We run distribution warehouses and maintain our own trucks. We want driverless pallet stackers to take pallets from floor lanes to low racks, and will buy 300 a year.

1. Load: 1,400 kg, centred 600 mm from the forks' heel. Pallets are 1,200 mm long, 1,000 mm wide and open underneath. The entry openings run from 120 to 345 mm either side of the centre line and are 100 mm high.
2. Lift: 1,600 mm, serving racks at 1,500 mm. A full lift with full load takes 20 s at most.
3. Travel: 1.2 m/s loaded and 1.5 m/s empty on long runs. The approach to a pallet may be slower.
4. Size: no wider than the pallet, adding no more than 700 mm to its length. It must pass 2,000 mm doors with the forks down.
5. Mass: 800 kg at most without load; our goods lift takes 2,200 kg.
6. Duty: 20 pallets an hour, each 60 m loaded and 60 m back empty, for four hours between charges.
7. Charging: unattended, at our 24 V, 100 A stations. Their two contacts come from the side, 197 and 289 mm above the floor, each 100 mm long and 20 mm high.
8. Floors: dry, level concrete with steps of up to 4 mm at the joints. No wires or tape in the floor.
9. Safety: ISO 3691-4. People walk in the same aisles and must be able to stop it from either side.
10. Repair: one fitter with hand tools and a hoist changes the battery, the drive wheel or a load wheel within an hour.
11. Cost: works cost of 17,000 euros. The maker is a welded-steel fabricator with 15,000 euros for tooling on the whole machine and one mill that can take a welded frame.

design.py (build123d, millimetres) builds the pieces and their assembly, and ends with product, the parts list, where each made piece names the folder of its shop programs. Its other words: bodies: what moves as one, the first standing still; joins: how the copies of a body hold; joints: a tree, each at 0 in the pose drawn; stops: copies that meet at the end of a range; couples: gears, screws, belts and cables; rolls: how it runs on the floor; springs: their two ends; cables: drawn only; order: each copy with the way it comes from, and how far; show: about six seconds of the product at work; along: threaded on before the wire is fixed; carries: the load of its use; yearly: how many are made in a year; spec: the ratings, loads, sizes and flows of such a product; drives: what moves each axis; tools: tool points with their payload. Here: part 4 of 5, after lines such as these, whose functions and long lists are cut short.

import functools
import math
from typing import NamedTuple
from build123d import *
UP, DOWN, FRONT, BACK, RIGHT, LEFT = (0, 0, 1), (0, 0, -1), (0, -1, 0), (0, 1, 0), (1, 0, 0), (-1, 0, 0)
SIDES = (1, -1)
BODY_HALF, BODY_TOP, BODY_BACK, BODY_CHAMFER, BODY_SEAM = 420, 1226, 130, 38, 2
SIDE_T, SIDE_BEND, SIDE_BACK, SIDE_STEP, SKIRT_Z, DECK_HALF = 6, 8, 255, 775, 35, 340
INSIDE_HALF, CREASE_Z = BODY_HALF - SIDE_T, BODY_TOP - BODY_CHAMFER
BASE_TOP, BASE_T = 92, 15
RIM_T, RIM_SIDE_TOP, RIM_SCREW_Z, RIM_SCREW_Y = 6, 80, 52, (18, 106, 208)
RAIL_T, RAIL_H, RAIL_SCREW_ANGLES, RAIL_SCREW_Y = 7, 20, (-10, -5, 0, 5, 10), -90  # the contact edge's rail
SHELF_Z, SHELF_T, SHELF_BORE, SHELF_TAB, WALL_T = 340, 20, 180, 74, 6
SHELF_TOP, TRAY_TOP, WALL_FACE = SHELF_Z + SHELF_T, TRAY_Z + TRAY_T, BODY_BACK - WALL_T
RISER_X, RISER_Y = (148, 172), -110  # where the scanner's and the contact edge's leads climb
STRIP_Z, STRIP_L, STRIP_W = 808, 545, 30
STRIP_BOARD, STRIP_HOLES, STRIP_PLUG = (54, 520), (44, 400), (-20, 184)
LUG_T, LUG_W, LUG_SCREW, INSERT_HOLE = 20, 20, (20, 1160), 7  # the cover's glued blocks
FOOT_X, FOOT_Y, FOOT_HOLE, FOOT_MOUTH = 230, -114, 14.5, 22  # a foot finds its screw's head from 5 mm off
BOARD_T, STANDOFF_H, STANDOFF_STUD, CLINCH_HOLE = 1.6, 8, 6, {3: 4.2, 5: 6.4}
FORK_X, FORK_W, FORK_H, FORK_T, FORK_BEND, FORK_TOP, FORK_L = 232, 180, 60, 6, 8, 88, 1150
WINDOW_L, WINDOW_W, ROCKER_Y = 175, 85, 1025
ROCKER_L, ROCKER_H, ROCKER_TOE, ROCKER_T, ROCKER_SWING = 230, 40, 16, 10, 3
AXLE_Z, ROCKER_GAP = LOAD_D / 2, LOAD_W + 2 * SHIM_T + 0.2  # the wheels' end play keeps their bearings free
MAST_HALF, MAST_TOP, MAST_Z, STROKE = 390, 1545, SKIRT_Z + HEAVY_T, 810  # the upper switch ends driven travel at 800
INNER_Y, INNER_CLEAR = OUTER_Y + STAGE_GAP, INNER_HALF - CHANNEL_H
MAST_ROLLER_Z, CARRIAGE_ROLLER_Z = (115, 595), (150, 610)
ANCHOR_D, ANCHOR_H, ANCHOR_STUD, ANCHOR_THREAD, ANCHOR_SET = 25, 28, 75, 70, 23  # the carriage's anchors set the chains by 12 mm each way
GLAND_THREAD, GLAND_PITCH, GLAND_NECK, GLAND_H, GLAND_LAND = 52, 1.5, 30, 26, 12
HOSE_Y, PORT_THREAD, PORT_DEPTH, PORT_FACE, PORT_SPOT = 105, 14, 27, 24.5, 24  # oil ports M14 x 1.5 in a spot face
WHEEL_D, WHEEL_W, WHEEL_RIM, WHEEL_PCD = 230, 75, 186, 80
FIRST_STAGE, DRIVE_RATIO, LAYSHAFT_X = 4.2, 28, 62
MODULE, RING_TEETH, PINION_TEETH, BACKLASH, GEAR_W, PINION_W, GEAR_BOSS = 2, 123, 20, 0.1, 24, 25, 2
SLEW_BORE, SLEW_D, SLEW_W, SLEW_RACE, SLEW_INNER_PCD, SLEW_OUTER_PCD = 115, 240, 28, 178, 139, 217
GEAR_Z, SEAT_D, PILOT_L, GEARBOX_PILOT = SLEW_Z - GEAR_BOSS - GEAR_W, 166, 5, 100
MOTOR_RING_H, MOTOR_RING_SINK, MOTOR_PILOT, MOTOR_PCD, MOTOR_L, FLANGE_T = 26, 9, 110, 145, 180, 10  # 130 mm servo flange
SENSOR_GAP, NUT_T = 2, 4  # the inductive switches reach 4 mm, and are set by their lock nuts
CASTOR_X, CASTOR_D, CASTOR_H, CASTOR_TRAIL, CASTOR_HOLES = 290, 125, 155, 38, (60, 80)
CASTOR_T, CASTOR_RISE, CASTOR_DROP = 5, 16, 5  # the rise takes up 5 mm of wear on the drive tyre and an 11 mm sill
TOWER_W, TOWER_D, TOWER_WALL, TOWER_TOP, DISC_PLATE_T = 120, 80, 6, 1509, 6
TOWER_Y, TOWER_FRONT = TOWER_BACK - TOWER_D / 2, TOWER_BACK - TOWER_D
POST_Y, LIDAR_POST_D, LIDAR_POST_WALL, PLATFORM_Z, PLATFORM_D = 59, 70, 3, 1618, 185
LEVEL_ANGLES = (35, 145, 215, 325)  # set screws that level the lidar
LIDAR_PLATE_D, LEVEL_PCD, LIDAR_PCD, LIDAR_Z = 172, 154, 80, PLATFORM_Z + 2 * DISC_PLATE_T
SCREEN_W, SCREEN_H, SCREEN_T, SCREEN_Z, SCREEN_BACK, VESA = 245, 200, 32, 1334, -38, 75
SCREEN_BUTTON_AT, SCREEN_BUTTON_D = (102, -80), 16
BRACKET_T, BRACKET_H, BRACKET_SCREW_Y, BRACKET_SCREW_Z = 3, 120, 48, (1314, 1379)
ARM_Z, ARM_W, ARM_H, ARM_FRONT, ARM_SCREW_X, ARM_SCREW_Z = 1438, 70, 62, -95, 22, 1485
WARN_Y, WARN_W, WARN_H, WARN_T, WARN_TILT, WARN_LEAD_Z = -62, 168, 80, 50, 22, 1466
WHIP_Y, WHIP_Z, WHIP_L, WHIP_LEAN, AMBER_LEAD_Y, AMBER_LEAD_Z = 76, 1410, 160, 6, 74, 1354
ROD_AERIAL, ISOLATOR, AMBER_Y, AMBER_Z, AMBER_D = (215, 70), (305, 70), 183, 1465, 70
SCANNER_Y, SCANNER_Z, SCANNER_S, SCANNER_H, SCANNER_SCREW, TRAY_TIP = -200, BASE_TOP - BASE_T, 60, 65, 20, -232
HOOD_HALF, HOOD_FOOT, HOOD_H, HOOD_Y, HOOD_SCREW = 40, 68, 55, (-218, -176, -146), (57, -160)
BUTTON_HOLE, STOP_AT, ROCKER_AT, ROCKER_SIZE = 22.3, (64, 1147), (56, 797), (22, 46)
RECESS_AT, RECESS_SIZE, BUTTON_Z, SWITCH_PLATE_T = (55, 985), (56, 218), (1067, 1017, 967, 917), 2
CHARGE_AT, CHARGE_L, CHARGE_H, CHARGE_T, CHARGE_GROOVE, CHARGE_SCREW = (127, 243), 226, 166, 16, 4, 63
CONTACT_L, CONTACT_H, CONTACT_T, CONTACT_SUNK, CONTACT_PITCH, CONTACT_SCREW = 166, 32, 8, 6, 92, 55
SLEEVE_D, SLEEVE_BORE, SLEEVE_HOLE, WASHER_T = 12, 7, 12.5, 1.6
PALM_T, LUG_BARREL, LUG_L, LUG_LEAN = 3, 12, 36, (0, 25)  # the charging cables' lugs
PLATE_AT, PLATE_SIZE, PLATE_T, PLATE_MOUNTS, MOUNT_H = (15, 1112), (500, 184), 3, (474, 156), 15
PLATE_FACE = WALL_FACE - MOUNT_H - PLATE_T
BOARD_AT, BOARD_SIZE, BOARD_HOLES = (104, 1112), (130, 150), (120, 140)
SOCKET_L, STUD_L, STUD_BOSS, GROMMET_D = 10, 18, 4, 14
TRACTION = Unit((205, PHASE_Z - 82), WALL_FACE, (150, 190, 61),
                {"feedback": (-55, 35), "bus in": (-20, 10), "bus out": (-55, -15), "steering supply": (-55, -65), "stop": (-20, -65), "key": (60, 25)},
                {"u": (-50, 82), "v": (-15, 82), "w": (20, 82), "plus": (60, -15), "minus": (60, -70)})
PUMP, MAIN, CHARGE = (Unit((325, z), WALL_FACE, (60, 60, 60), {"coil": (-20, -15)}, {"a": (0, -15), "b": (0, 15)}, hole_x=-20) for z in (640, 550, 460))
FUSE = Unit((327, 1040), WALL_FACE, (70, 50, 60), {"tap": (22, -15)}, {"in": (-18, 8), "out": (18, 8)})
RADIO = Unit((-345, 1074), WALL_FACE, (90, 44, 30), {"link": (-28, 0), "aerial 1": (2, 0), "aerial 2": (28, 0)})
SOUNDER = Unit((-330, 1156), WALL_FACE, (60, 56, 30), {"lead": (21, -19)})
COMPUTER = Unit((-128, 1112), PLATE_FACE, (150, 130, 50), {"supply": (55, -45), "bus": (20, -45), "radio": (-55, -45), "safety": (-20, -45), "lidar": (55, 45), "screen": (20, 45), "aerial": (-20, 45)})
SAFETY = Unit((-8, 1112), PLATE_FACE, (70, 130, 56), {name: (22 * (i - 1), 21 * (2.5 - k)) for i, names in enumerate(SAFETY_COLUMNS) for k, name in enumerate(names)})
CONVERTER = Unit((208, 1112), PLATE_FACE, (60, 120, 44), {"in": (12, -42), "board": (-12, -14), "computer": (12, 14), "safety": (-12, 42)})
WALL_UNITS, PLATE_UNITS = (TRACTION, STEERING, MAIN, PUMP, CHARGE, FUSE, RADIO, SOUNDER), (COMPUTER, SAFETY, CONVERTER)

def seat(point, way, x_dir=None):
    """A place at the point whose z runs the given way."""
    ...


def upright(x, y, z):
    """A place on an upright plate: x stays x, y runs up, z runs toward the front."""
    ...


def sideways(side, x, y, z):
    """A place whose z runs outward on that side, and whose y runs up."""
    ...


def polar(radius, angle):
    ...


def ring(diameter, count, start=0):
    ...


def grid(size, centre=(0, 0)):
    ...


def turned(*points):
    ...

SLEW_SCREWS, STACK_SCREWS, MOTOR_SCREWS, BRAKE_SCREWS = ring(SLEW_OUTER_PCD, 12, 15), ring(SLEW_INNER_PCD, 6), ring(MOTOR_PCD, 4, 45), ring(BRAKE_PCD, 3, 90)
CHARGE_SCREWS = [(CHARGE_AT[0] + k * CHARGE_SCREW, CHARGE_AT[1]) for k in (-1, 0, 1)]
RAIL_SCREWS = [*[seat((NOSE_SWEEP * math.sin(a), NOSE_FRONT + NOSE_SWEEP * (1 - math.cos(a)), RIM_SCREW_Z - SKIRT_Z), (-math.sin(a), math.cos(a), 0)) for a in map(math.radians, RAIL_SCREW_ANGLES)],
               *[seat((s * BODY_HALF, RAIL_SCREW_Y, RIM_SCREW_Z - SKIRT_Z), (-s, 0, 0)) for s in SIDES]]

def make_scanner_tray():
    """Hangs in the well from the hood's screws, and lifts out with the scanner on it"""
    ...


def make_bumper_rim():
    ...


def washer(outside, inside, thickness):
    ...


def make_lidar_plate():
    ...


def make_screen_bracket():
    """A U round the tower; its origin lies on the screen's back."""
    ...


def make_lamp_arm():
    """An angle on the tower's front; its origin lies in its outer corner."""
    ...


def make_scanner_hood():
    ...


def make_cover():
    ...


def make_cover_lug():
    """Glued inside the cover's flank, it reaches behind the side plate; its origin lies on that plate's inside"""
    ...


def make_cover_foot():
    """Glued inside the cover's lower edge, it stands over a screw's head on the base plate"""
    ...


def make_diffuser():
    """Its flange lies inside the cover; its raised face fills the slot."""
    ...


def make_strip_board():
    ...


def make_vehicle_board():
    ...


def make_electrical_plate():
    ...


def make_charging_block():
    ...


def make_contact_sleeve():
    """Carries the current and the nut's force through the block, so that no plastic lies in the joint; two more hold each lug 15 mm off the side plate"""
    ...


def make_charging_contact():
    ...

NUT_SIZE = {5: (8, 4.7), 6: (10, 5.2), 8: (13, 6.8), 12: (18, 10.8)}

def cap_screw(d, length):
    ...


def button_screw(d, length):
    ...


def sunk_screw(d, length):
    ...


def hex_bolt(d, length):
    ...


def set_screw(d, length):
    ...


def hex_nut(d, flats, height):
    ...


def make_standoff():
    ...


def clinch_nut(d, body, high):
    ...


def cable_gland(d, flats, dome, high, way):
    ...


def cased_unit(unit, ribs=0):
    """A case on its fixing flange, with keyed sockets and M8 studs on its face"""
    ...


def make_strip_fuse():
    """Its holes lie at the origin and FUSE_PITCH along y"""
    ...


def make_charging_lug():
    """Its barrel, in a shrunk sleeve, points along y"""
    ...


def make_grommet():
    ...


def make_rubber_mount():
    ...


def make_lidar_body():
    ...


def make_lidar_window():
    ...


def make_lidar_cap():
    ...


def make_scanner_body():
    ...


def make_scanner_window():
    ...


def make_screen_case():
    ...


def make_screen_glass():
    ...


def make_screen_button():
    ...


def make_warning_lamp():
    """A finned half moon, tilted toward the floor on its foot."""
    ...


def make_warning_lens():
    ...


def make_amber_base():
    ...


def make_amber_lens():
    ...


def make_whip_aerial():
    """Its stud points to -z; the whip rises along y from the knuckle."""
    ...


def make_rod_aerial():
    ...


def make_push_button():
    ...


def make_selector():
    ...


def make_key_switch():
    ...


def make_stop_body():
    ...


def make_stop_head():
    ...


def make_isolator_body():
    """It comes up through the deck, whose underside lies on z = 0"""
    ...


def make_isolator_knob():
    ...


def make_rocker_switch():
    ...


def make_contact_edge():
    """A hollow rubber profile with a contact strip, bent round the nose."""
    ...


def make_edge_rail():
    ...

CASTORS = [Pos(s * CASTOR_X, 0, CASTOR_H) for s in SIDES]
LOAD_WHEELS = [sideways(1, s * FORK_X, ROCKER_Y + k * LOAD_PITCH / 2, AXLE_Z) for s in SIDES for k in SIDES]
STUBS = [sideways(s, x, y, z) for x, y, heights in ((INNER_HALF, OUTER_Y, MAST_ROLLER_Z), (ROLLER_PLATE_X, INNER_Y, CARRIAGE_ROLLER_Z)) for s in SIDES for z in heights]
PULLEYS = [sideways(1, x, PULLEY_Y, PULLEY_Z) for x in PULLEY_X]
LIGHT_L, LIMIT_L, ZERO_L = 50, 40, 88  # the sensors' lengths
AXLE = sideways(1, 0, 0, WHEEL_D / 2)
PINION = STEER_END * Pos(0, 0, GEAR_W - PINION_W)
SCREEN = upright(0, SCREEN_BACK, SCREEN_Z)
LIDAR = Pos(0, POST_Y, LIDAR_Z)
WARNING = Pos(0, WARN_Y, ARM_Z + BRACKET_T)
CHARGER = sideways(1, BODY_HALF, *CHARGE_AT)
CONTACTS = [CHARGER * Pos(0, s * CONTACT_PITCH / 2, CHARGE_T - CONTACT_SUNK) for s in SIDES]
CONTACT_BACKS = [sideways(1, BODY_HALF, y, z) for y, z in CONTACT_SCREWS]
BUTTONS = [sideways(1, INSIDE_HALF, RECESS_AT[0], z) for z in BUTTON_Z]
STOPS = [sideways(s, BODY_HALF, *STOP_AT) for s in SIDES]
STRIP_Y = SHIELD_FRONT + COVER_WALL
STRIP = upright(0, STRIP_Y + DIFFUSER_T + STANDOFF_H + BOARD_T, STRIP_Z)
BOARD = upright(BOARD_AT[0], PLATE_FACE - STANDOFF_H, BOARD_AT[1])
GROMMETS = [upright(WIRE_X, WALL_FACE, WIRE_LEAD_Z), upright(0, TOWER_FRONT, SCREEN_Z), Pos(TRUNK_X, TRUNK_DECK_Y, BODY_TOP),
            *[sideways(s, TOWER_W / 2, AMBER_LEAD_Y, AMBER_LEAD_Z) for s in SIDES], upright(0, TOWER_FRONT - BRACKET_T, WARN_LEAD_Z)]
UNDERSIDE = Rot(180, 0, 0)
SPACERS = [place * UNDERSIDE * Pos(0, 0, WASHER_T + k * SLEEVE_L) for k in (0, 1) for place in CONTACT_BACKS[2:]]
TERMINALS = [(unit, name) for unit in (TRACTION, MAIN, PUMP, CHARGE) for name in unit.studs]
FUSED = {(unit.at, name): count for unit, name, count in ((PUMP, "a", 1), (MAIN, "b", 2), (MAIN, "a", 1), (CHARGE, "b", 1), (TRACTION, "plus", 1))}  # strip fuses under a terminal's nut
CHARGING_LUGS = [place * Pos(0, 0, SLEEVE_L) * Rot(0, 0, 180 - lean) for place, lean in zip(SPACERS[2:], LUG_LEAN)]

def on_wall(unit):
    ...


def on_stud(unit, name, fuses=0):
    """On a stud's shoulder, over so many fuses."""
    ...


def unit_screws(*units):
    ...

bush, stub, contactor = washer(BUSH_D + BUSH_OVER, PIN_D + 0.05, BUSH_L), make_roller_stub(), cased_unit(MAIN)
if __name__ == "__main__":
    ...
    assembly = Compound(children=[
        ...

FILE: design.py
        *[on_wall(unit) * contactor for unit in (MAIN, PUMP, CHARGE)],  # Contactor
        on_wall(FUSE) * cased_unit(FUSE),  # Main fuse-1
        *[place * make_strip_fuse() for place in (on_stud(MAIN, "b"), on_stud(MAIN, "b", 1) * Rot(0, 0, 90))],  # Branch fuse
        on_stud(CHARGE, "b") * make_strip_fuse(),  # Charge fuse-1
        *[on_stud(unit, name, FUSED.get((unit.at, name), 0)) * hex_nut(8, *NUT_SIZE[8]) for unit, name in TERMINALS],  # Terminal nut
        on_wall(RADIO) * cased_unit(RADIO),  # Radio-1
        on_wall(SOUNDER) * cased_unit(SOUNDER, ribs=5),  # Sounder-1
        *[place * cap_screw(5, 12) for place in unit_screws(*WALL_UNITS)],  # Wall screw
        *[place * make_grommet() for place in GROMMETS],  # Grommet
        *[upright(x, WALL_FACE, z) * make_rubber_mount() for x, z in grid(PLATE_MOUNTS, PLATE_AT)],  # Rubber mount
        upright(PLATE_AT[0], PLATE_FACE + PLATE_T, PLATE_AT[1]) * make_electrical_plate(),  # Electrical plate-1
        *[seat((x, PLATE_FACE + PLATE_T, z), BACK) * clinch_nut(5, 8.7, 2) for unit in PLATE_UNITS for x, z in unit.screws()],  # Unit nut
        *[seat((x, PLATE_FACE + PLATE_T, z), BACK) * clinch_nut(3, 6.3, 1.5) for x, z in grid(BOARD_HOLES, BOARD_AT)],  # Board nut
        *[upright(x, PLATE_FACE, z) * button_screw(5, 10) for x, z in grid(PLATE_MOUNTS, PLATE_AT)],  # Mount screw
        on_wall(COMPUTER) * cased_unit(COMPUTER, ribs=19),  # Computer-1
        on_wall(SAFETY) * cased_unit(SAFETY),  # Safety controller-1
        on_wall(CONVERTER) * cased_unit(CONVERTER),  # Converter-1
        *[place * cap_screw(5, 12) for place in unit_screws(*PLATE_UNITS)],  # Plate screw
        BOARD * make_vehicle_board(),  # Vehicle board-1
        *[BOARD * Pos(x, y, -STANDOFF_H) * make_standoff() for x, y in grid(BOARD_HOLES)],  # Standoff
        *[BOARD * Pos(x, y, BOARD_T) * cap_screw(3, 6) for x, y in grid(BOARD_HOLES)],  # Board screw

        *[place * make_push_button() for place in BUTTONS[:1]],  # Start button
        *[place * make_selector() for place in BUTTONS[1:2]],  # Mode selector
        *[place * make_key_switch() for place in BUTTONS[2:3]],  # Key switch
        *[place * make_push_button() for place in BUTTONS[3:]],  # Reset button
        *[place * make_stop_body() for place in STOPS],  # Stop button body
        *[place * make_stop_head() for place in STOPS],  # Stop button head
        *[place * Pos(0, 0, -SWITCH_PLATE_T - 4) * hex_nut(22, 26, 4) for place in BUTTONS],  # Panel nut
        *[place * Pos(0, 0, -SIDE_T - 4) * hex_nut(22, 26, 4) for place in STOPS],  # Panel nut
        Pos(*ISOLATOR, BODY_TOP) * hex_nut(22, 26, 4),  # Panel nut-7
        Pos(*ISOLATOR, BODY_TOP - SIDE_T) * make_isolator_body(),  # Isolator body-1
        Pos(*ISOLATOR, BODY_TOP + 12) * make_isolator_knob(),  # Isolator knob-1
        sideways(1, BODY_HALF, *ROCKER_AT) * make_rocker_switch(),  # Rocker switch-1
        CHARGER * make_charging_block(),  # Charging block-1
        *[place * make_charging_contact() for place in CONTACTS],  # Charging contact
        *[place * Pos(CONTACT_SCREW, 0, CONTACT_T) * sunk_screw(6, 25) for place in CONTACTS],  # Contact screw
        *[place * Pos(-CONTACT_SCREW, 0, CONTACT_T) * sunk_screw(6, 50) for place in CONTACTS],  # Contact stud
        *[place * make_contact_sleeve() for place in CONTACT_BACKS + SPACERS],  # Contact sleeve
        *[place * UNDERSIDE * washer(18, 6.4, WASHER_T) for place in CONTACT_BACKS],  # Contact washer
        *[place * UNDERSIDE * Pos(0, 0, WASHER_T) * hex_nut(6, *NUT_SIZE[6]) for place in CONTACT_BACKS[:2]],  # Contact nut
        *[place * make_charging_lug() for place in CHARGING_LUGS],  # Charging lug
        *[place * Pos(0, 0, PALM_T) * hex_nut(6, *NUT_SIZE[6]) for place in CHARGING_LUGS],  # Contact nut
        *[sideways(1, BODY_HALF + CHARGE_T - CHARGE_GROOVE, y, z) * washer(12, 6.4, WASHER_T) for y, z in CHARGE_SCREWS],  # Block washer
        *[sideways(1, BODY_HALF + CHARGE_T - CHARGE_GROOVE + WASHER_T, y, z) * button_screw(6, 20) for y, z in CHARGE_SCREWS],  # Block screw

        Pos(0, POST_Y, PLATFORM_Z + DISC_PLATE_T) * make_lidar_plate(),  # Lidar plate-1
        LIDAR * make_lidar_body(),  # Lidar body-1
        LIDAR * make_lidar_window(),  # Lidar window-1
        LIDAR * make_lidar_cap(),  # Lidar cap-1
        *[LIDAR * Pos(x, y, -DISC_PLATE_T) * UNDERSIDE * sunk_screw(6, 16) for x, y in ring(LIDAR_PCD, 3, 90)],  # Lidar screw
        *[LIDAR * Pos(x, y, 0) * button_screw(6, 12) for x, y in ring(LEVEL_PCD, 4, 45)],  # Platform screw
        *[Pos(0, POST_Y, PLATFORM_Z) * Pos(*polar(LEVEL_PCD / 2, a)) * UNDERSIDE * set_screw(6, 6) for a in LEVEL_ANGLES],  # Level screw
        Pos(0, SCREEN_BACK, SCREEN_Z) * make_screen_bracket(),  # Screen bracket-1
        SCREEN * make_screen_case(),  # Screen case-1
        SCREEN * make_screen_glass(),  # Screen glass-1
        SCREEN * Pos(*SCREEN_BUTTON_AT) * make_screen_button(),  # Screen button-1
        *[SCREEN * Pos(x, y, -BRACKET_T) * UNDERSIDE * button_screw(5, 12) for x, y in grid((VESA, VESA))],  # Screen screw
        *[sideways(s, TOWER_W / 2 + BRACKET_T, BRACKET_SCREW_Y, z) * button_screw(5, 8) for s in SIDES for z in BRACKET_SCREW_Z],  # Bracket screw
        Pos(0, TOWER_FRONT, ARM_Z) * make_lamp_arm(),  # Lamp arm-1
        WARNING * make_warning_lamp(),  # Warning lamp-1
        WARNING * make_warning_lens(),  # Warning lens-1
        *[Pos(s * ARM_SCREW_X, WARN_Y, ARM_Z) * UNDERSIDE * button_screw(5, 12) for s in SIDES],  # Lamp screw
        *[upright(s * ARM_SCREW_X, TOWER_FRONT - BRACKET_T, ARM_SCREW_Z) * hex_bolt(5, 8) for s in SIDES],  # Arm bolt
        *[sideways(s, MAST_HALF, AMBER_Y, AMBER_Z) * make_amber_base() for s in SIDES],  # Amber base
        *[sideways(s, MAST_HALF, AMBER_Y, AMBER_Z) * make_amber_lens() for s in SIDES],  # Amber lens
        *[sideways(s, TOWER_W / 2, WHIP_Y, WHIP_Z) * make_whip_aerial() for s in SIDES],  # Whip aerial
        Pos(*ROD_AERIAL, BODY_TOP) * make_rod_aerial(),  # Rod aerial-1

        make_cover(),  # Cover-1
        *[Pos(s * INSIDE_HALF, 0, LUG_SCREW[1]) * Rot(0, 90 - 90 * s, 0) * make_cover_lug() for s in SIDES],  # Cover lug
        *[Pos(s * FOOT_X, FOOT_Y, BASE_TOP + (1 - s) * LUG_T / 2) * Rot(0, 90 - 90 * s, 0) * make_cover_foot() for s in SIDES],  # Cover foot
        *[sideways(s, INSIDE_HALF, *LUG_SCREW) * turned((6, 0), (INSERT_HOLE, 0), (INSERT_HOLE, -12), (6, -12)) for s in SIDES],  # Insert
        *[sideways(s, BODY_HALF, *LUG_SCREW) * sunk_screw(6, 16) for s in SIDES],  # Lug screw
        *[Pos(s * FOOT_X, FOOT_Y, BASE_TOP) * cap_screw(8, 12) for s in SIDES],  # Foot screw
        upright(0, STRIP_Y, STRIP_Z) * Rot(0, 0, 90) * make_diffuser(),  # Diffuser-1
        STRIP * make_strip_board(),  # Strip board-1
        *[STRIP * Pos(x, y, BOARD_T + STANDOFF_H) * UNDERSIDE * make_standoff() for x, y in grid(STRIP_HOLES)],  # Standoff
        *[STRIP * Pos(x, y, 0) * UNDERSIDE * cap_screw(3, 6) for x, y in grid(STRIP_HOLES)],  # Board screw
        *[Pos(x, RISER_Y, BASE_TOP) * cable_gland(12, 15, 16.8, 22, 6.5) for x in RISER_X],  # Riser gland
        Pos(0, HOOD_Y[2], BASE_TOP) * make_scanner_tray(),  # Scanner tray-1
        Pos(0, SCANNER_Y, SCANNER_Z) * make_scanner_body(),  # Scanner body-1
        Pos(0, SCANNER_Y, SCANNER_Z) * make_scanner_window(),  # Scanner window-1
        *[Pos(s * SCANNER_SCREW, SCANNER_Y, SCANNER_Z - BRACKET_T) * UNDERSIDE * cap_screw(5, 12) for s in SIDES],  # Scanner screw
        Pos(0, HOOD_Y[2], BASE_TOP + BRACKET_T) * make_scanner_hood(),  # Scanner hood-1
        *[Pos(s * HOOD_SCREW[0], HOOD_SCREW[1], BASE_TOP + 2 * BRACKET_T) * cap_screw(5, 16) for s in SIDES],  # Hood screw
        Pos(0, 0, SKIRT_Z) * make_bumper_rim(),  # Bumper rim-1
        *[sideways(s, BODY_HALF + RIM_T, y, RIM_SCREW_Z) * button_screw(6, 12) for s in SIDES for y in RIM_SCREW_Y],  # Rim screw
        Pos(0, 0, SKIRT_Z) * make_contact_edge(),  # Contact edge-1
        Pos(0, 0, SKIRT_Z) * make_edge_rail(),  # Edge rail-1
        *[Pos(0, 0, SKIRT_Z) * place * cap_screw(5, 12) for place in RAIL_SCREWS],  # Rail screw
    ])


# The product

DARK, YELLOW, BLACK = "#34363d paint", "#f2b705 paint", "black plastic"
S235, S355 = "mild steel S235", "structural steel S355"


def made(material, finish, *names, **more):
    return {name: {"folder": name.lower().replace(" ", "_"), "material": material, "finish": finish, **more} for name in names}


def standard(size, *names, **more):
    return {name: {"bought": size, **more} for name in names}


def unit_of(sold_as, **parts):
    """The parts of one bought unit: name=(material, finish, grams, threads...)."""
    return {name.replace("_", " "): {"bought": sold_as, "material": material, "finish": finish, "grams": grams, **({"threads": threads} if threads else {})}
            for name, (material, finish, grams, *threads) in parts.items()}


def thread(male, d, start, way, length, pitch=None):
    coarse = {3: 0.5, 5: 0.8, 6: 1, 8: 1.25, 10: 1.5, 12: 1.75}
    return {"male": male, "d": d, "pitch": pitch or coarse[d], "from": list(start), "to": list(Vector(start) + Vector(way) * length)}


def tapped(d, places, z, way, length):
    return [thread(False, d, (x, y, z), way, length) for x, y in places]


def stud_threads(unit):
    return [thread(True, 8, (x, y, unit.size[2] + STUD_BOSS), UP, STUD_L - STUD_BOSS) for x, y in unit.studs.values()]


ORIGIN = (0, 0, 0)
PANEL_THREAD = thread(True, 22, ORIGIN, DOWN, 16, 1.5)
PIECES = {
    **made(S235, DARK, "Base plate", "Scanner tray", "Gear guard", "Drive shelf", "Rear wall", "Battery shelf", "Side plate right", "Side plate left", "Deck", "Step block", "Step cap",
           "Mast stop", "Tower", "Tower cap", "Lidar post", "Platform", "Screen bracket", "Lamp arm", "Scanner hood", "Bumper rim", "Backrest", "Carriage cheek", "Ram stay", "Trunk bracket", "Post gusset"),
    **made(S355, DARK, "Bulkhead", "Leg bar", "Leg tie", "Leg root", "Leg gusset", "Mast foot", "Cross tie", "Outer channel right", "Outer channel left", "Mast tie", "Mast ear",
           "Inner channel right", "Inner channel left", "Top tie", "Low tie", "Pulley hanger", "Roller stub", "Low beam", "Top beam", "Roller plate", "Anchor bar", "Fork", "Fork rib", "Ram foot", "Ram barrel",
           "Steering stop", "Post guide", "Leg plate", "Fork doubler"),
    **made(S355, DARK, "Ram head", threads=[thread(False, GLAND_THREAD, (0, 0, -GLAND_LAND), DOWN, GLAND_NECK - GLAND_LAND, GLAND_PITCH)]),
    **made("steel C45", "zinc steel", "Ram gland", threads=[thread(True, GLAND_THREAD, (0, 0, -GLAND_NECK), UP, GLAND_NECK - GLAND_LAND, GLAND_PITCH)]),
    **made("stainless steel 304", "stainless steel", "Switch plate"),
    **made("cast steel", DARK, "Fork nose"),
    **made(S355, "zinc steel", "Rocker plate", "Castor carrier", "Castor shim", "Post cap", "Pinion cap", "Motor ring"),
    **made("steel C45", "blackened steel", "Rocker pin", "Load axle", "Chain pulley"),
    **made("case-hardening steel 16MnCr5", "blackened steel", "Steering pinion"),
    **made("alloy steel 42CrMo4", "blackened steel", "Ring gear"),  # bought tempered to 30 HRC, like the anchors' bar
    **made("alloy steel 42CrMo4", "blackened steel", "Chain anchor", threads=[thread(True, 12, (0, 0, -ANCHOR_STUD), UP, ANCHOR_THREAD)]),
    **made(S355, "steel", "Stop disc"),
    **made("hardened shaft steel", "chrome", "Plunger", "Pulley pin", "Castor post"),
    **made("spring steel", "blackened steel", "Castor spring"),
    **made("phosphor bronze", "bronze", "Thrust pad"),
    **made("acetal (POM)", "#1f8a45 plastic", "Charging block"),
    **made("acetal (POM)", "white plastic", "Battery runner"),
    **made("copper", "copper", "Charging contact", "Contact sleeve"),
    **made("aluminium 5052-H32", DARK, "Lidar plate"),
    **made("galvanised steel DX51D", "zinc steel", "Electrical plate"),
    **made("ABS", YELLOW, "Cover"),
    **made("ABS", BLACK, "Cover lug", "Cover foot"),
    **made("acrylic", "#fffbe6 plastic", "Diffuser"),
    **made("FR4", "green", "Vehicle board", "Strip board"),
    # Screws in tapped holes are set with medium thread-locking fluid, but for those of the cover, the boards and the bleed holes. Socket cap screws are class 12.9.
    **standard("ISO4762 M3x6", "Board screw"),
    **standard("ISO4762 M5x8", "Battery stop"),
    **standard("ISO4762 M5x12", "Step screw", "Junction screw", "Wall screw", "Plate screw", "Scanner screw", "Rail screw", "Chain end screw"),
    **standard("ISO4762 M5x16", "Encoder screw", "Hood screw"),
    **standard("ISO4762 M5x20", "Steering screw"),
    **standard("ISO4762 M5x65", "Brake screw"),
    **standard("ISO4762 M6x8", "Bleed screw"),
    **standard("ISO4762 M6x12", "Battery screw", "Guard screw"),
    **standard("ISO4762 M6x12", "Cheek screw", finish="zinc steel"),
    **standard("ISO4762 M6x16", "Pump screw", "Trunk screw"),
    **standard("ISO4762 M6x20", "Battery foot screw"),
    **standard("ISO4762 M8x12", "Foot screw"),
    **standard("ISO4762 M8x25", "Motor screw", "Stay screw"),
    **standard("ISO4762 M8x40", "Slew screw"),
    **standard("ISO4762 M8x90", "Stack screw"),  # at 35 N m their friction holds 1500 N m, three times the steering's peak
    **standard("ISO4762 M10x20", "Post screw"),
    **standard("ISO4762 M10x25", "Wheel screw", "Disc screw", "Carrier screw"),
    **standard("ISO7380 M5x8", "Bracket screw"),
    **standard("ISO7380 M5x8", "Mast screw", finish="zinc steel"),
    **standard("ISO7380 M5x10", "Mount screw"),
    **standard("ISO7380 M5x12", "Pinion screw", "Screen screw", "Lamp screw"),
    **standard("ISO7380 M6x12", "Platform screw", finish="blackened steel"),
    **standard("ISO7380 M6x12", "Rim screw", finish="zinc steel"),
    **standard("ISO7380 M6x20", "Block screw", finish="zinc steel"),
    **standard("ISO7380 M10x25", "Mast stop screw", "Plunger screw", finish="blackened steel"),
    **standard("ISO10642 M5x12", "Runner screw"),
    **standard("ISO10642 M6x16", "Lidar screw", "Lug screw", "Axle screw", finish="blackened steel"),
    **standard("ISO10642 M6x25", "Contact screw", material="brass", finish="brass"),
    **standard("ISO10642 M6x50", "Contact stud", material="brass", finish="brass"),
    **standard("ISO10642 M8x20", "Pad screw"),
    **standard("ISO4017 M5x8", "Arm bolt"),
    **standard("ISO4017 M8x20", "Castor bolt"),
    **standard("ISO4026 M5x8", "Encoder set screw"),
    **standard("ISO4026 M6x6", "Level screw"),
    **standard("ISO4026 M6x10", "Pin set screw"),
    **standard("ISO4026 M8x20", "Rocker set screw"),
    **standard("ISO7089 M6", "Block washer"),
    **standard("ISO4032 M6", "Contact nut", material="brass", finish="brass"),
    **standard("ISO4032 M8", "Terminal nut", material="brass", finish="brass"),
    **standard("ISO4032 M12", "Anchor nut"),
    **standard("DIN6799 4", "Anchor clip"),
    **standard("CLINCH M3", "Board nut"),
    **standard("CLINCH M5", "Unit nut"),
    **standard("INSERT M6x12", "Insert"),
    **standard("GLAND M12", "Riser gland"),
    **standard("GLAND M16", "Trunk gland"),
    **standard("BEARING 6204", "Load bearing inner", "Load bearing outer"),
    **standard("ORING 47x3", "Gland ring", material="rubber NBR"),  # 90 Shore A
    "Back-up ring": {"bought": "back-up ring 47.4 x 52.2 x 1.4, PTFE, scarf-cut", "material": "PTFE", "finish": "white plastic", "grams": 1, "flexible": True},
    **unit_of("hardened connecting pin for leaf chain LH0844", Anchor_pin=("hardened steel", "blackened steel", 5)),
    **unit_of("hexagon standoff M3 x 8, male and female", Standoff=("brass", "brass", 2, thread(True, 3, ORIGIN, DOWN, STANDOFF_STUD), thread(False, 3, (0, 0, STANDOFF_H), DOWN, 6))),
    **unit_of("shim ring 20 x 28 x 1, steel, DIN 988", Shim=("steel", "steel", 2)),
    **unit_of("shim ring 35 x 45 x 1, steel, DIN 988", Roller_shim=("steel", "steel", 5)),
    **unit_of("thick washer DIN 7349 M8, 21 x 4, zinc steel", Stay_washer=("zinc steel", "zinc steel", 9)),
    **unit_of("large washer ISO7093 M6, 18 x 1.6, brass", Contact_washer=("brass", "brass", 3)),
    **unit_of("bonded seal M14, 14.7 x 22 x 1.5, nitrile, 400 bar", Port_seal_ring=("zinc steel", "zinc steel", 1.7), Port_seal_lip=("rubber NBR", "black rubber", 0.1)),
    **unit_of("bonded seal M6, 6.7 x 11 x 1, nitrile, 400 bar", Bleed_seal_ring=("zinc steel", "zinc steel", 0.3), Bleed_seal_lip=("rubber NBR", "black rubber", 0.02)),
    "Circlip": {"bought": "shaft circlip DIN 471 35 x 1.5, groove 33 x 1.6", "material": "spring steel", "finish": "blackened steel", "grams": 4, "flexible": True},
    **unit_of("wrapped composite bush 20 x 23 x 10", Rocker_bush=("steel, bronze and PTFE", "bronze", 8)),
    **unit_of("wrapped composite bush 20 x 23 x 20", Post_bush=("steel, bronze and PTFE", "bronze", 15)),
    **unit_of("wrapped composite bush 35 x 39 x 30", Pulley_bush=("steel, bronze and PTFE", "bronze", 53), Gland_bush=("steel, bronze and PTFE", "bronze", 53)),
    **unit_of("hydraulic rod seal 35 x 45 x 7, polyurethane u-cup, 400 bar", Rod_seal=("polyurethane rubber", "blue rubber", 4)),
    **unit_of("rod wiper 35 x 43 x 4, NBR", Wiper=("rubber NBR", "black rubber", 2)),
    **unit_of("long hydraulic stud M14 x 1.5 with hose-burst valve and swivel-nut elbow, 315 bar", Oil_elbow=("steel", "zinc steel", 150, thread(True, PORT_THREAD, ORIGIN, DOWN, 16, 1.5))),  # the stud goes in first; drawn as one
    **unit_of("sealed mast roller bearing 35 x 95.5 x 22", Roller_inner=("bearing steel", "ground steel", 280), Roller_outer=("bearing steel", "ground steel", 770)),
    **unit_of("load roller 80 x 60, polyurethane 93 Shore A cast and bonded on a steel core, seats for two 6204, 600 kg", Load_hub=("steel", "steel", 709), Load_tyre=("polyurethane rubber", "#b9785a plastic", 144)),
    **unit_of("heavy-duty swivel castor with 125 mm wheel of polyurethane on cast iron, 5 mm fork and four-hole plate, 400 kg",
              Castor_plate=("zinc steel", "zinc steel", 440), Castor_fork=("zinc steel", "zinc steel", 620), Castor_wheel=("polyurethane on cast iron", "grey", 1200)),
    **unit_of("sealed crossed roller slewing bearing 115 x 240 x 28, tapped outer ring, static 135 kN",
              Slew_outer_ring=("bearing steel", "ground steel", 3970, *tapped(8, SLEW_SCREWS, SLEW_W, DOWN, SLEW_W)), Slew_inner_ring=("bearing steel", "ground steel", 2830)),
    **unit_of("helical-bevel wheel gearbox 28:1, 300 N m driving, 450 braking, 1120 kg wheel load", Gearbox_case=("ductile iron", "#4a5560 paint", 14000, *tapped(8, STACK_SCREWS, GEAR_Z, DOWN, 24)),
              Gearbox_input=("steel", "steel", 700), Gearbox_layshaft=("steel", "steel", 1300), Gearbox_output=("steel", "steel", 4400, *tapped(10, ring(WHEEL_PCD, 5), 10, UP, 18))),
    **unit_of("polyurethane drive wheel 230 x 75, five holes", Drive_rim=("cast iron", "dark grey paint", 4700), Drive_tyre=("polyurethane rubber", "#b9785a plastic", 1250)),
    **unit_of("brushless traction motor 24 V 1.5 kW, 5 N m at 3000 rpm, 12 N m peak, 3500 rpm at light load, 130 mm flange",
              Traction_stator=("aluminium", "black paint", 7200, *tapped(5, BRAKE_SCREWS, MOTOR_L, DOWN, 16)), Traction_rotor=("steel", "steel", 3600)),
    # The brake stops the empty truck at 0.23 g; it would pitch at 0.41 g, or at 0.24 with the forks right up, when it only creeps. It holds the loaded truck on 9%.
    **unit_of("spring-applied brake 8 N m, 24 V, bore 19, with steel flange and latching hand release",
              Brake_body=(S235, "zinc steel", 1510), Brake_plate=(S235, "nitrided grey steel", 348), Brake_disc=("steel hub, aluminium disc with linings", "black linings", 144)),
    **unit_of("incremental magnetic safety encoder, 1024 lines, two separate outputs, PL d, bore 10", Encoder_case=("aluminium", "aluminium", 200), Encoder_ring=("steel", "blackened steel", 70, thread(False, 5, (16, 0, 7), LEFT, 11))),
    **unit_of("steering servo motor 24 V 400 W, 1.27 N m at 3000 rpm, 2.54 N m peak, with 35:1 planetary gearbox and safe absolute encoder",
              Steering_motor=("aluminium", "black paint", 2700), Steering_shaft=("steel", "steel", 330, thread(False, 5, ORIGIN, UP, 13))),
    **unit_of("inductive proximity sensor M12 x 1, 88 long, 4 mm range, 24 V", Zero_switch=("brass", "nickel", 45, thread(True, 12, ORIGIN, UP, ZERO_L, 1))),
    **unit_of("inductive proximity sensor M12 x 1, 40 long, 4 mm range, 24 V", Limit_switch=("brass", "nickel", 25, thread(True, 12, ORIGIN, UP, LIMIT_L, 1))),
    **unit_of("diffuse light sensor M18 x 1, 24 V, with test input", Light_sensor=("PBT", BLACK, 30, thread(True, 18, ORIGIN, UP, LIGHT_L, 1))),
    **unit_of("sensor's lock nut M12 x 1", Switch_nut=("brass", "nickel", 4, thread(False, 12, ORIGIN, UP, NUT_T, 1))),
    **unit_of("sensor's lock nut M18 x 1", Sensor_nut=("brass", "nickel", 8, thread(False, 18, ORIGIN, UP, NUT_T, 1))),
    **unit_of("swaged wire terminal M5", Wire_end=("stainless steel", "stainless steel", 6, thread(True, 5, ORIGIN, DOWN, 8))),
    **unit_of("sensor junction box, three ports, 24 V", Junction_box=("PA6", BLACK, 150)),
    **unit_of("end link with strain relief for energy chain 10 x 16, R48", Chain_end=("PA6-GF30", BLACK, 15)),
    **unit_of("absolute draw-wire encoder 2000 mm, 24 V, 0.1 mm a count, CANopen Safety", Height_encoder=("aluminium", "blue paint", 450)),
    **unit_of("hydraulic power unit 24 V 3 kW, 6.8 l/min at 190 bar, 210 bar relief, check valve, proportional lowering valve, 4 l of VG32", Power_unit=("steel", "#22252a paint", 23000)),
    **unit_of("LiFePO4 battery 24 V 180 Ah with BMS on CAN, 400 A protection, thermistors, charging socket and lifting eyes", Battery=("steel", "#2f5f9e paint", 58000)),
    **unit_of("traction motor drive 24 V 200 A, CAN, key input with pre-charge, safe torque off, brake output", Traction_drive=("aluminium", "grey plastic", 2100, *stud_threads(TRACTION))),
    **unit_of("servo drive 24 V 60 A peak, CAN, safe torque off, safe position output", Steering_drive=("aluminium", "grey plastic", 550)),
    **unit_of("sealed DC contactor 300 A, 500 A for a minute, with mirror contact, coil 24 V 12 W", Contactor=("PBT", BLACK, 500, *stud_threads(MAIN))),
    **unit_of("fuse 250 A in a covered holder, with a 10 A tap", Main_fuse=("PBT", "#b03020 plastic", 220)),
    **unit_of("strip fuse 150 A, 48 V, DIN 43560", Branch_fuse=("tinned copper and ceramic", "tin", 25)),
    **unit_of("strip fuse 125 A, 48 V, DIN 43560", Charge_fuse=("tinned copper and ceramic", "tin", 25)),

    **unit_of("tubular cable lug 25 mm2 M6, with heat-shrink sleeve", Charging_lug=("tinned copper", "tin", 14)),
    **unit_of("industrial Wi-Fi client 24 V 5 W, power over its link", Radio=("aluminium", "aluminium", 250)),
    **unit_of("sounder 24 V 3 W, 95 dB", Sounder=("ABS", BLACK, 120)),
    **unit_of("fanless navigation computer 24 V 30 W", Computer=("aluminium", "aluminium", 1400)),
    **unit_of("two-channel safety controller 24 V 8 W with safe speed, direction and position monitoring, PL d", Safety_controller=("PC", "yellow plastic", 400)),
    **unit_of("isolated DC converter 24 V to 24 V, 240 W", Converter=("aluminium", "aluminium", 600)),
    **unit_of("push-in cable grommet for a 14 mm hole, bore 8.5", Grommet=("rubber EPDM", "black rubber", 1)),
    **unit_of("rubber buffer mount 20 x 15 M5, stud 6 mm and tapped hole", Rubber_mount=("steel and rubber", "black rubber", 14, thread(True, 5, ORIGIN, DOWN, 6), thread(False, 5, (0, 0, MOUNT_H), DOWN, 9))),
    **unit_of("panel push button 22 mm, momentary, lit green 24 V", Start_button=("stainless steel", "#39d98a plastic", 35, PANEL_THREAD)),
    **unit_of("panel push button 22 mm, momentary", Reset_button=("stainless steel", "stainless steel", 35, PANEL_THREAD)),
    **unit_of("selector switch 22 mm, manual and automatic", Mode_selector=("stainless steel", "stainless steel", 45, PANEL_THREAD)),
    **unit_of("panel key switch 22 mm, 2 positions, with key", Key_switch=("stainless steel", "stainless steel", 60, PANEL_THREAD)),
    **unit_of("low emergency stop button 22 mm with guard collar, 2 NC", Stop_button_body=("PA6", BLACK, 40, PANEL_THREAD), Stop_button_head=("PA6", "#e0303a plastic", 10)),
    **unit_of("panel nut M22 x 1.5", Panel_nut=("brass", "blackened steel", 7, thread(False, 22, ORIGIN, UP, 4, 1.5))),
    **unit_of("battery isolator 300 A, push to open", Isolator_body=("PBT", BLACK, 380, thread(True, 22, ORIGIN, UP, SIDE_T + 12, 1.5))),
    **unit_of("mushroom knob 57 mm on an M10 stem", Isolator_knob=("PA6", "#d8202a plastic", 50, thread(True, 10, ORIGIN, DOWN, 14))),
    **unit_of("rocker circuit breaker 24 V 10 A, 22 x 46, snap-in", Rocker_switch=("PA6", "#8c1420 plastic", 30)),
    **unit_of("360 degree navigation lidar 24 V 10 W", Lidar_body=("aluminium", "#26262b paint", 800, *tapped(6, ring(LIDAR_PCD, 3, 90), 0, UP, 14)), Lidar_window=("PC", "#27407a plastic", 150), Lidar_cap=("PC", BLACK, 50)),
    **unit_of("safety laser scanner 270 degrees, 24 V 4 W", Scanner_body=("aluminium", "#1d3557 paint", 200, *tapped(5, [(s * SCANNER_SCREW, 0) for s in SIDES], 0, UP, 12)), Scanner_window=("PC", "#20243c plastic", 50)),
    **unit_of("touch screen 10 inch, 24 V 10 W", Screen_case=("aluminium", "#1e1e22 paint", 1300, *tapped(5, grid((VESA, VESA)), 0, UP, 10)), Screen_glass=("glass", "#5a1626 plastic", 160),
              Screen_button=("stainless steel", "stainless steel", 2)),
    **unit_of("red arc floor-warning LED lamp 24 V 12 W", Warning_lamp=("aluminium", "#5c1620 paint", 750, *tapped(5, [(s * ARM_SCREW_X, 0) for s in SIDES], 0, UP, 10)), Warning_lens=("PC", "#ff3b30 plastic", 30)),
    **unit_of("amber LED turn lamp 70 mm, 24 V 3 W", Amber_base=("PC", BLACK, 80, thread(True, 10, ORIGIN, DOWN, 10)), Amber_lens=("PC", "#ffa51e plastic", 40)),
    **unit_of("Wi-Fi whip aerial with knuckle, M6 stud", Whip_aerial=("PC", BLACK, 18, thread(True, 6, ORIGIN, DOWN, 6))),
    **unit_of("rod aerial for the hand control, M12 x 1 stud", Rod_aerial=("PC", BLACK, 50, thread(True, 12, ORIGIN, DOWN, 12, 1))),
    **unit_of("safety contact edge 34 x 44, EPDM on a tapped steel rail, lead through the rail, 8k2 end resistor", Contact_edge=("rubber EPDM", "black rubber", 1000),
              Edge_rail=("steel", "zinc steel", 1180, *[thread(False, 5, (place * Pos(0, 0, -RIM_T)).position, -Plane(place).z_dir, RAIL_T) for place in RAIL_SCREWS])),
}
PIECES["Isolator body"]["threads"].append(thread(False, 10, (0, 0, SIDE_T + 12), DOWN, 20))


def of(name, *numbers):
    """Copies by number; with none, the first."""
    return [f"{name}-{n}" for n in numbers or (1,)]


def all_of(name, count):
    return of(name, *range(1, count + 1))


def one(*names):
    return [f"{name}-1" for name in names]


def nth(n, *names):
    return [f"{name}-{n}" for name in names]


def pair(n, name):
    """The two copies that belong to the n-th of something."""
    return of(name, 2 * n - 1, 2 * n)


def join(kind, copies, *others):
    return [[a, b, kind] for a in copies for b in others]


def hinge(name, on, at, axis, **more):
    return {"name": name, "type": "hinge", "on": on, "moves": name, "at": list(at), "axis": list(axis), **more}


def listed(vector):
    return [round(v, 4) for v in vector]


def put(copies, way=UP, travel=60):
    return {"put": list(copies), "from": list(way), "travel": travel}


def lowered(copies, height, way=FRONT):
    """Brought in level, then let down by that height."""
    return {"put": list(copies), "path": [[0, 0, height], [320 * v for v in way]]}


def aside(name, first, *steps):
    return {"group": name, "steps": [{"put": list(first)}, *steps]}


HANDS = ((1, "right", RIGHT, LEFT), (2, "left", LEFT, RIGHT))  # number, word, outward, inward
ROLLER_HOSTS = [(n, "inner mast" if n <= 4 else "carriage", RIGHT if (n - 1) % 4 < 2 else LEFT) for n in range(1, 9)]


def roller_parts(*numbers):
    return [copy for n in numbers for copy in nth(n, "Roller stub", "Roller shim", "Roller inner", "Thrust pad", "Pad screw")]


BODIES = {
    "frame": one("Base plate"),
    "steering": one("Slew inner ring", "Ring gear", "Motor ring", "Gearbox case", "Traction stator", "Brake body", "Brake plate", "Encoder case") + all_of("Stack screw", 6) + all_of("Motor screw", 4) + all_of("Brake screw", 3),
    "drive": one("Gearbox output", "Drive rim", "Drive tyre") + all_of("Wheel screw", 5),
    "layshaft": one("Gearbox layshaft"),
    "traction rotor": one("Gearbox input", "Traction rotor", "Brake disc", "Encoder ring", "Encoder set screw"),
    "pinion": one("Steering shaft", "Steering pinion", "Pinion cap", "Pinion screw"),
    "inner mast": one("Inner channel right", "Inner channel left", "Top tie", "Low tie") + all_of("Pulley hanger", 4) + all_of("Pulley pin", 2) + all_of("Circlip", 4) + all_of("Pin set screw", 4) + roller_parts(1, 2, 3, 4)
    + [copy for n in (1, 2) for copy in nth(n, "Plunger", "Stop disc", "Disc screw", "Plunger screw")],
    "carriage": one("Low beam", "Top beam", "Backrest", "Anchor bar", "Junction box", "Wire end") + [copy for n in (1, 2) for copy in nth(n, "Carriage cheek", "Roller plate", "Fork", "Fork nose", "Junction screw", "Cheek screw")]
    + all_of("Fork rib", 4) + all_of("Fork doubler", 4) + all_of("Light sensor", 3) + all_of("Sensor nut", 3) + roller_parts(5, 6, 7, 8) + nth(2, "Trunk gland", "Chain end") + pair(2, "Chain end screw")
    + [copy for n in (3, 4) for copy in nth(n, "Chain anchor", "Anchor pin", "Anchor clip") + of("Anchor nut", n, n + 4, n + 6)],
    **{f"pulley {n}": nth(n, "Chain pulley", "Pulley bush") for n in (1, 2)},
    **{f"roller {n}": of("Roller outer", n) for n in range(1, 9)},
    **{f"{word} rocker": pair(n, "Rocker plate") + pair(n, "Rocker bush") + pair(n, "Load axle") + [copy for k in (2 * n - 1, 2 * n) for copy in pair(k, "Load bearing inner") + pair(k, "Shim") + pair(k, "Axle screw")] for n, word, _, _ in HANDS},
    **{f"load wheel {n}": nth(n, "Load hub", "Load tyre") + pair(n, "Load bearing outer") for n in range(1, 5)},
    **{f"{word} castor carrier": nth(n, "Castor carrier", "Castor shim", "Castor plate") + pair(n, "Castor post") + pair(n, "Carrier screw") + pair(n, "Post cap") + pair(n, "Post screw")
       + of("Castor bolt", *range(4 * n - 3, 4 * n + 1)) for n, word, _, _ in HANDS},
    **{f"{word} castor swivel": of("Castor fork", n) for n, word, _, _ in HANDS},
    **{f"{word} castor wheel": of("Castor wheel", n) for n, word, _, _ in HANDS},
}

# Welds are MAG fillets, but for the butt weld at each cylinder's foot and the double-bevel weld at each fork's root; all are made before painting.
JOINS = [
    *join("weld", one("Cross tie"), "Leg bar-2", "Leg bar-3"),
    *join("weld", one("Rear wall") + all_of("Steering stop", 2) + all_of("Post guide", 4), "Drive shelf-1"),
    *join("weld", one("Battery shelf", "Deck", "Mast tie"), "Rear wall-1"),
    *join("weld", one("Switch plate"), "Side plate right-1"),
    *join("weld", one("Deck", "Mast tie", "Tower cap"), "Tower-1"),
    *join("weld", one("Tower cap", "Platform"), "Lidar post-1"),
    *join("weld", one("Post gusset"), "Lidar post-1", "Platform-1"),
    *join("weld", all_of("Pulley hanger", 4), "Top tie-1"),
    *join("weld", one("Backrest"), "Low beam-1", "Top beam-1"),
    *join("weld", one("Anchor bar"), "Top beam-1"),
    *join("press", all_of("Unit nut", len(unit_screws(*PLATE_UNITS))) + all_of("Board nut", 4), "Electrical plate-1"),  # clinched
    *[[f"Grommet-{n}", wall, "press"] for n, wall in enumerate(one("Rear wall", "Tower", "Deck", "Tower", "Tower", "Lamp arm"), 1)],
    *join("press", of("Grommet", 6), "Tower-1"),
    *join("press", one("Rocker switch"), "Side plate right-1"),  # it snaps in; its spring barbs are left out
    *join("glue", all_of("Cover lug", 2) + all_of("Cover foot", 2) + one("Diffuser"), "Cover-1"),  # solvent cement
]
for n, word, _, _ in HANDS:
    side, outer, inner = one(f"Side plate {word}", f"Outer channel {word}", f"Inner channel {word}")
    JOINS += [
        *join("weld", one("Base plate", "Drive shelf") + pair(n, "Leg bar") + pair(n, "Leg plate") + nth(n, "Leg gusset", "Mast foot") + [outer], f"Bulkhead-{n}"),
        *join("weld", pair(n, "Leg tie") + pair(n, "Leg plate") + of("Leg root", n), *pair(n, "Leg bar")),
        *join("weld", of("Leg gusset", n), f"Leg plate-{2 * n - 1}", "Drive shelf-1"),
        *join("weld", of("Mast foot", n), f"Leg bar-{3 * n - 2}"),
        *join("weld", one("Rear wall", "Mast tie") + nth(n, "Mast foot", "Step block", "Mast ear"), outer),
        *join("weld", one("Base plate", "Drive shelf", "Rear wall", "Battery shelf", "Deck") + of("Step block", n), side),
        *join("weld", one("Top tie", "Low tie") + pair(n, "Roller stub"), inner),
        *join("weld", one("Low beam", "Top beam", "Backrest") + pair(n + 2, "Roller stub"), f"Roller plate-{n}"),
        *join("weld", one("Top beam", "Backrest"), f"Carriage cheek-{n}"),
        *join("weld", one("Low beam") + pair(n, "Fork rib") + pair(n, "Fork doubler") + of("Fork nose", n), f"Fork-{n}"),
        *join("weld", nth(n, "Ram foot", "Ram head"), f"Ram barrel-{n}"),
        *join("press", of("Gland bush", n), f"Ram gland-{n}"),
        *join("press", of("Insert", n), f"Cover lug-{n}"),  # melted in; its knurl is left out
    ]
for n in range(1, 5):
    JOINS += [*join("press", pair(n, "Load bearing outer"), f"Load hub-{n}"), *join("press", of("Post bush", n, n + 4), f"Post guide-{n}"),
              [f"Rocker bush-{n}", f"Rocker plate-{n}", "press"], [f"Fork doubler-{n}", f"Fork rib-{n}", "weld"]]
JOINS += [[f"Pulley bush-{n}", f"Chain pulley-{n}", "press"] for n in (1, 2)]

JOINTS = [
    hinge("steering", "frame", ORIGIN, UP, range=[-90, 90]),
    hinge("drive", "steering", AXLE.position, LEFT),
    hinge("layshaft", "steering", (LAYSHAFT_X, 0, 0), UP),
    hinge("traction rotor", "steering", ORIGIN, UP),
    hinge("pinion", "frame", PINION.position, UP),
    {"name": "lift", "type": "slide", "on": "frame", "moves": "inner mast", "at": [0, INNER_Y, MAST_ROLLER_Z[1]], "axis": list(UP), "range": [0, STROKE]},
    {"name": "carriage", "type": "slide", "on": "inner mast", "moves": "carriage", "at": [0, INNER_Y, CARRIAGE_ROLLER_Z[0]], "axis": list(UP), "range": [0, STROKE]},  # it hangs on the chains at both ends
    *[hinge(f"pulley {n}", "inner mast", place.position, RIGHT) for n, place in enumerate(PULLEYS, 1)],
    *[hinge(f"roller {n}", host, STUBS[n - 1].position, RIGHT) for n, host, _ in ROLLER_HOSTS],
]
for (n, word, _, _), s in zip(HANDS, SIDES):
    JOINTS += [
        hinge(f"{word} rocker", "frame", (s * FORK_X, ROCKER_Y, AXLE_Z), RIGHT, range=[-ROCKER_SWING, ROCKER_SWING], holds_by="load"),
        *[hinge(f"load wheel {k}", f"{word} rocker", LOAD_WHEELS[k - 1].position, LEFT) for k in (2 * n - 1, 2 * n)],
        {"name": f"{word} castor spring", "type": "slide", "on": "frame", "moves": f"{word} castor carrier", "at": [s * CASTOR_X, 0, SHELF_Z], "axis": list(UP), "range": [-CASTOR_DROP, CASTOR_RISE]},
        hinge(f"{word} castor swivel", f"{word} castor carrier", CASTORS[n - 1].position, UP),
        hinge(f"{word} castor wheel", f"{word} castor swivel", (s * CASTOR_X, CASTOR_TRAIL, CASTOR_D / 2), LEFT),
    ]

END_STOPS = [
    {"joint": "lift", "at": 0, "between": one("Inner channel right", "Mast foot")},
    {"joint": "lift", "at": STROKE, "between": one("Stop disc", "Ram gland")},
    *[{"joint": f"{word} castor spring", "at": at, "between": [copy, f"Post guide-{2 * n}"]} for n, word, _, _ in HANDS for at, copy in ((-CASTOR_DROP, f"Post cap-{2 * n}"), (CASTOR_RISE, f"Castor carrier-{n}"))],
    *[{"joint": f"{word} rocker", "at": at, "between": [f"Rocker plate-{2 * n}", f"Leg tie-{2 * n - k}"]} for n, word, _, _ in HANDS for at, k in ((ROCKER_SWING, 0), (-ROCKER_SWING, 1))],
]

COUPLES = [
    {"follows": "pinion", "drive": "steering", "ratio": -RING_TEETH / PINION_TEETH, "between": one("Steering pinion", "Ring gear")},
    {"follows": "layshaft", "drive": "drive", "ratio": DRIVE_RATIO / FIRST_STAGE, "between": one("Gearbox layshaft", "Gearbox output"), "unit": True},
    {"follows": "traction rotor", "drive": "layshaft", "ratio": -FIRST_STAGE, "between": one("Gearbox input", "Gearbox layshaft"), "unit": True},
    {"follows": "carriage", "drive": "lift", "ratio": 1, "cable": True},
]


def chassis_steps():
    steps = [put(all_of("Bulkhead", 2), BACK), put(all_of("Leg bar", 4), BACK), put(all_of("Leg root", 2)), put(of("Leg plate", 1, 3)), put(of("Leg plate", 2, 4), DOWN),
             put(all_of("Leg tie", 4)), put(one("Cross tie")), put(all_of("Mast foot", 2), BACK, 150),
             put(all_of("Leg gusset", 2)), put(one("Drive shelf")), put(all_of("Steering stop", 2), UP, 120),
             put(one("Outer channel right", "Outer channel left")), put(one("Rear wall"), FRONT, 300), put(all_of("Post guide", 4), UP, 200),
             put(one("Battery shelf"), FRONT, 300), put(of("Step block", 1), RIGHT), put(of("Step block", 2), LEFT),
             aside("right side", one("Side plate right"), put(one("Switch plate"), LEFT)), put(["@right side"], RIGHT, 120), put(one("Side plate left"), LEFT, 120), put(one("Deck"), UP, 120),
             put(one("Mast tie"), FRONT), put(of("Mast ear", 1), RIGHT), put(of("Mast ear", 2), LEFT),
             aside("tower", one("Tower"), put(one("Tower cap")), put(one("Lidar post")), put(one("Platform")), put(one("Post gusset"), FRONT)), put(["@tower"], FRONT, 200)]
    return [{"put": one("Base plate")}, *steps]


def wheel_steps():
    steps = [put(of("Post bush", 1, 2, 3, 4), UP, 22), put(of("Post bush", 5, 6, 7, 8), DOWN)]
    for n, word, outward, _ in HANDS:
        wheels = (2 * n - 1, 2 * n)
        for k in wheels:
            steps.append(aside(f"load wheel {k}", nth(k, "Load hub", "Load tyre"),
                               put(nth(2 * k - 1, "Load bearing outer", "Load bearing inner"), RIGHT), put(nth(2 * k, "Load bearing outer", "Load bearing inner"), LEFT),
                               put(of("Load axle", k), RIGHT, 100), put(of("Shim", 2 * k - 1), RIGHT), put(of("Shim", 2 * k), LEFT)))
        steps += [aside(f"{word} rocker cheek", of("Rocker plate", 2 * n - 1), put(of("Rocker bush", 2 * n - 1), RIGHT)),
                  aside(f"{word} rocker", of("Rocker plate", 2 * n), put(of("Rocker bush", 2 * n), LEFT), *[put([f"@load wheel {k}"], RIGHT, 100) for k in wheels], put([f"@{word} rocker cheek"], RIGHT),
                        put(of("Axle screw", *[2 * k - 1 for k in wheels]), RIGHT), put(of("Axle screw", *[2 * k for k in wheels]), LEFT)),
                  put([f"@{word} rocker"], DOWN, 100), put(of("Rocker pin", n), outward, 160), put(pair(n, "Rocker set screw")),
                  aside(f"{word} castor", of("Castor carrier", n), put(pair(n, "Castor post")), put(pair(n, "Carrier screw"), DOWN), put(of("Castor shim", n), DOWN),
                        put(nth(n, "Castor plate", "Castor fork", "Castor wheel"), DOWN), *[lowered(pair(k, "Castor bolt"), -22, way) for k, way in zip(wheels, (RIGHT, LEFT))], put(pair(n, "Castor spring"), UP, 220)),
                  put([f"@{word} castor"], DOWN, 380), put(pair(n, "Post cap")), put(pair(n, "Post screw"))]
    return steps


def drive_steps():
    return [aside("drive unit", one("Gearbox case", "Gearbox input", "Gearbox layshaft", "Gearbox output"), put(one("Drive rim", "Drive tyre"), LEFT, 140), put(all_of("Wheel screw", 5), LEFT),
                  put(one("Ring gear"), UP, 100), put(one("Slew outer ring", "Slew inner ring")), put(one("Motor ring")), put(all_of("Stack screw", 6), UP, 100)),
            put(["@drive unit"], DOWN, 380), put(all_of("Slew screw", 12), UP, 400),
            aside("traction motor", one("Traction stator", "Traction rotor"), put(one("Brake body", "Brake plate", "Brake disc"), UP, 80), put(one("Encoder ring")), put(one("Encoder set screw"), RIGHT, 20), put(one("Encoder case")), put(all_of("Brake screw", 3), UP, 80)),
            lowered(["@traction motor"], 55), put(all_of("Motor screw", 4), UP, 400),
            aside("steering motor", one("Steering motor", "Steering shaft"), put(one("Steering pinion"), DOWN), put(one("Pinion cap"), DOWN), put(one("Pinion screw"), DOWN)),
            lowered(["@steering motor"], 90), put(all_of("Steering screw", 4), UP, 400), lowered(one("Zero switch"), 90, BACK), lowered(one("Switch nut"), 20, BACK),
            put(one("Gear guard"), BACK, 200), put(of("Guard screw", 1, 2), LEFT), put(of("Guard screw", 3, 4), RIGHT)]


def roller_steps(numbers):
    return [step for n, _, way in ROLLER_HOSTS if n in numbers for step in (put(of("Roller shim", n), way), put(nth(n, "Roller inner", "Roller outer"), way), put(of("Thrust pad", n), way), put(of("Pad screw", n), way))]


def anchor_steps(numbers):
    setting_nut = lambda n: [put(of("Anchor nut", n + 6), DOWN, 70)] if n > 2 else []
    return [*[aside(f"anchor {n}", of("Chain anchor", n), put(of("Anchor pin", n), RIGHT), put(of("Anchor clip", n), UP, 8), *setting_nut(n)) for n in numbers],
            *[put([f"@anchor {n}"], UP, 80) for n in numbers], put(of("Anchor nut", *numbers), DOWN, 42), put(of("Anchor nut", *[n + 4 for n in numbers]), DOWN, 32)]
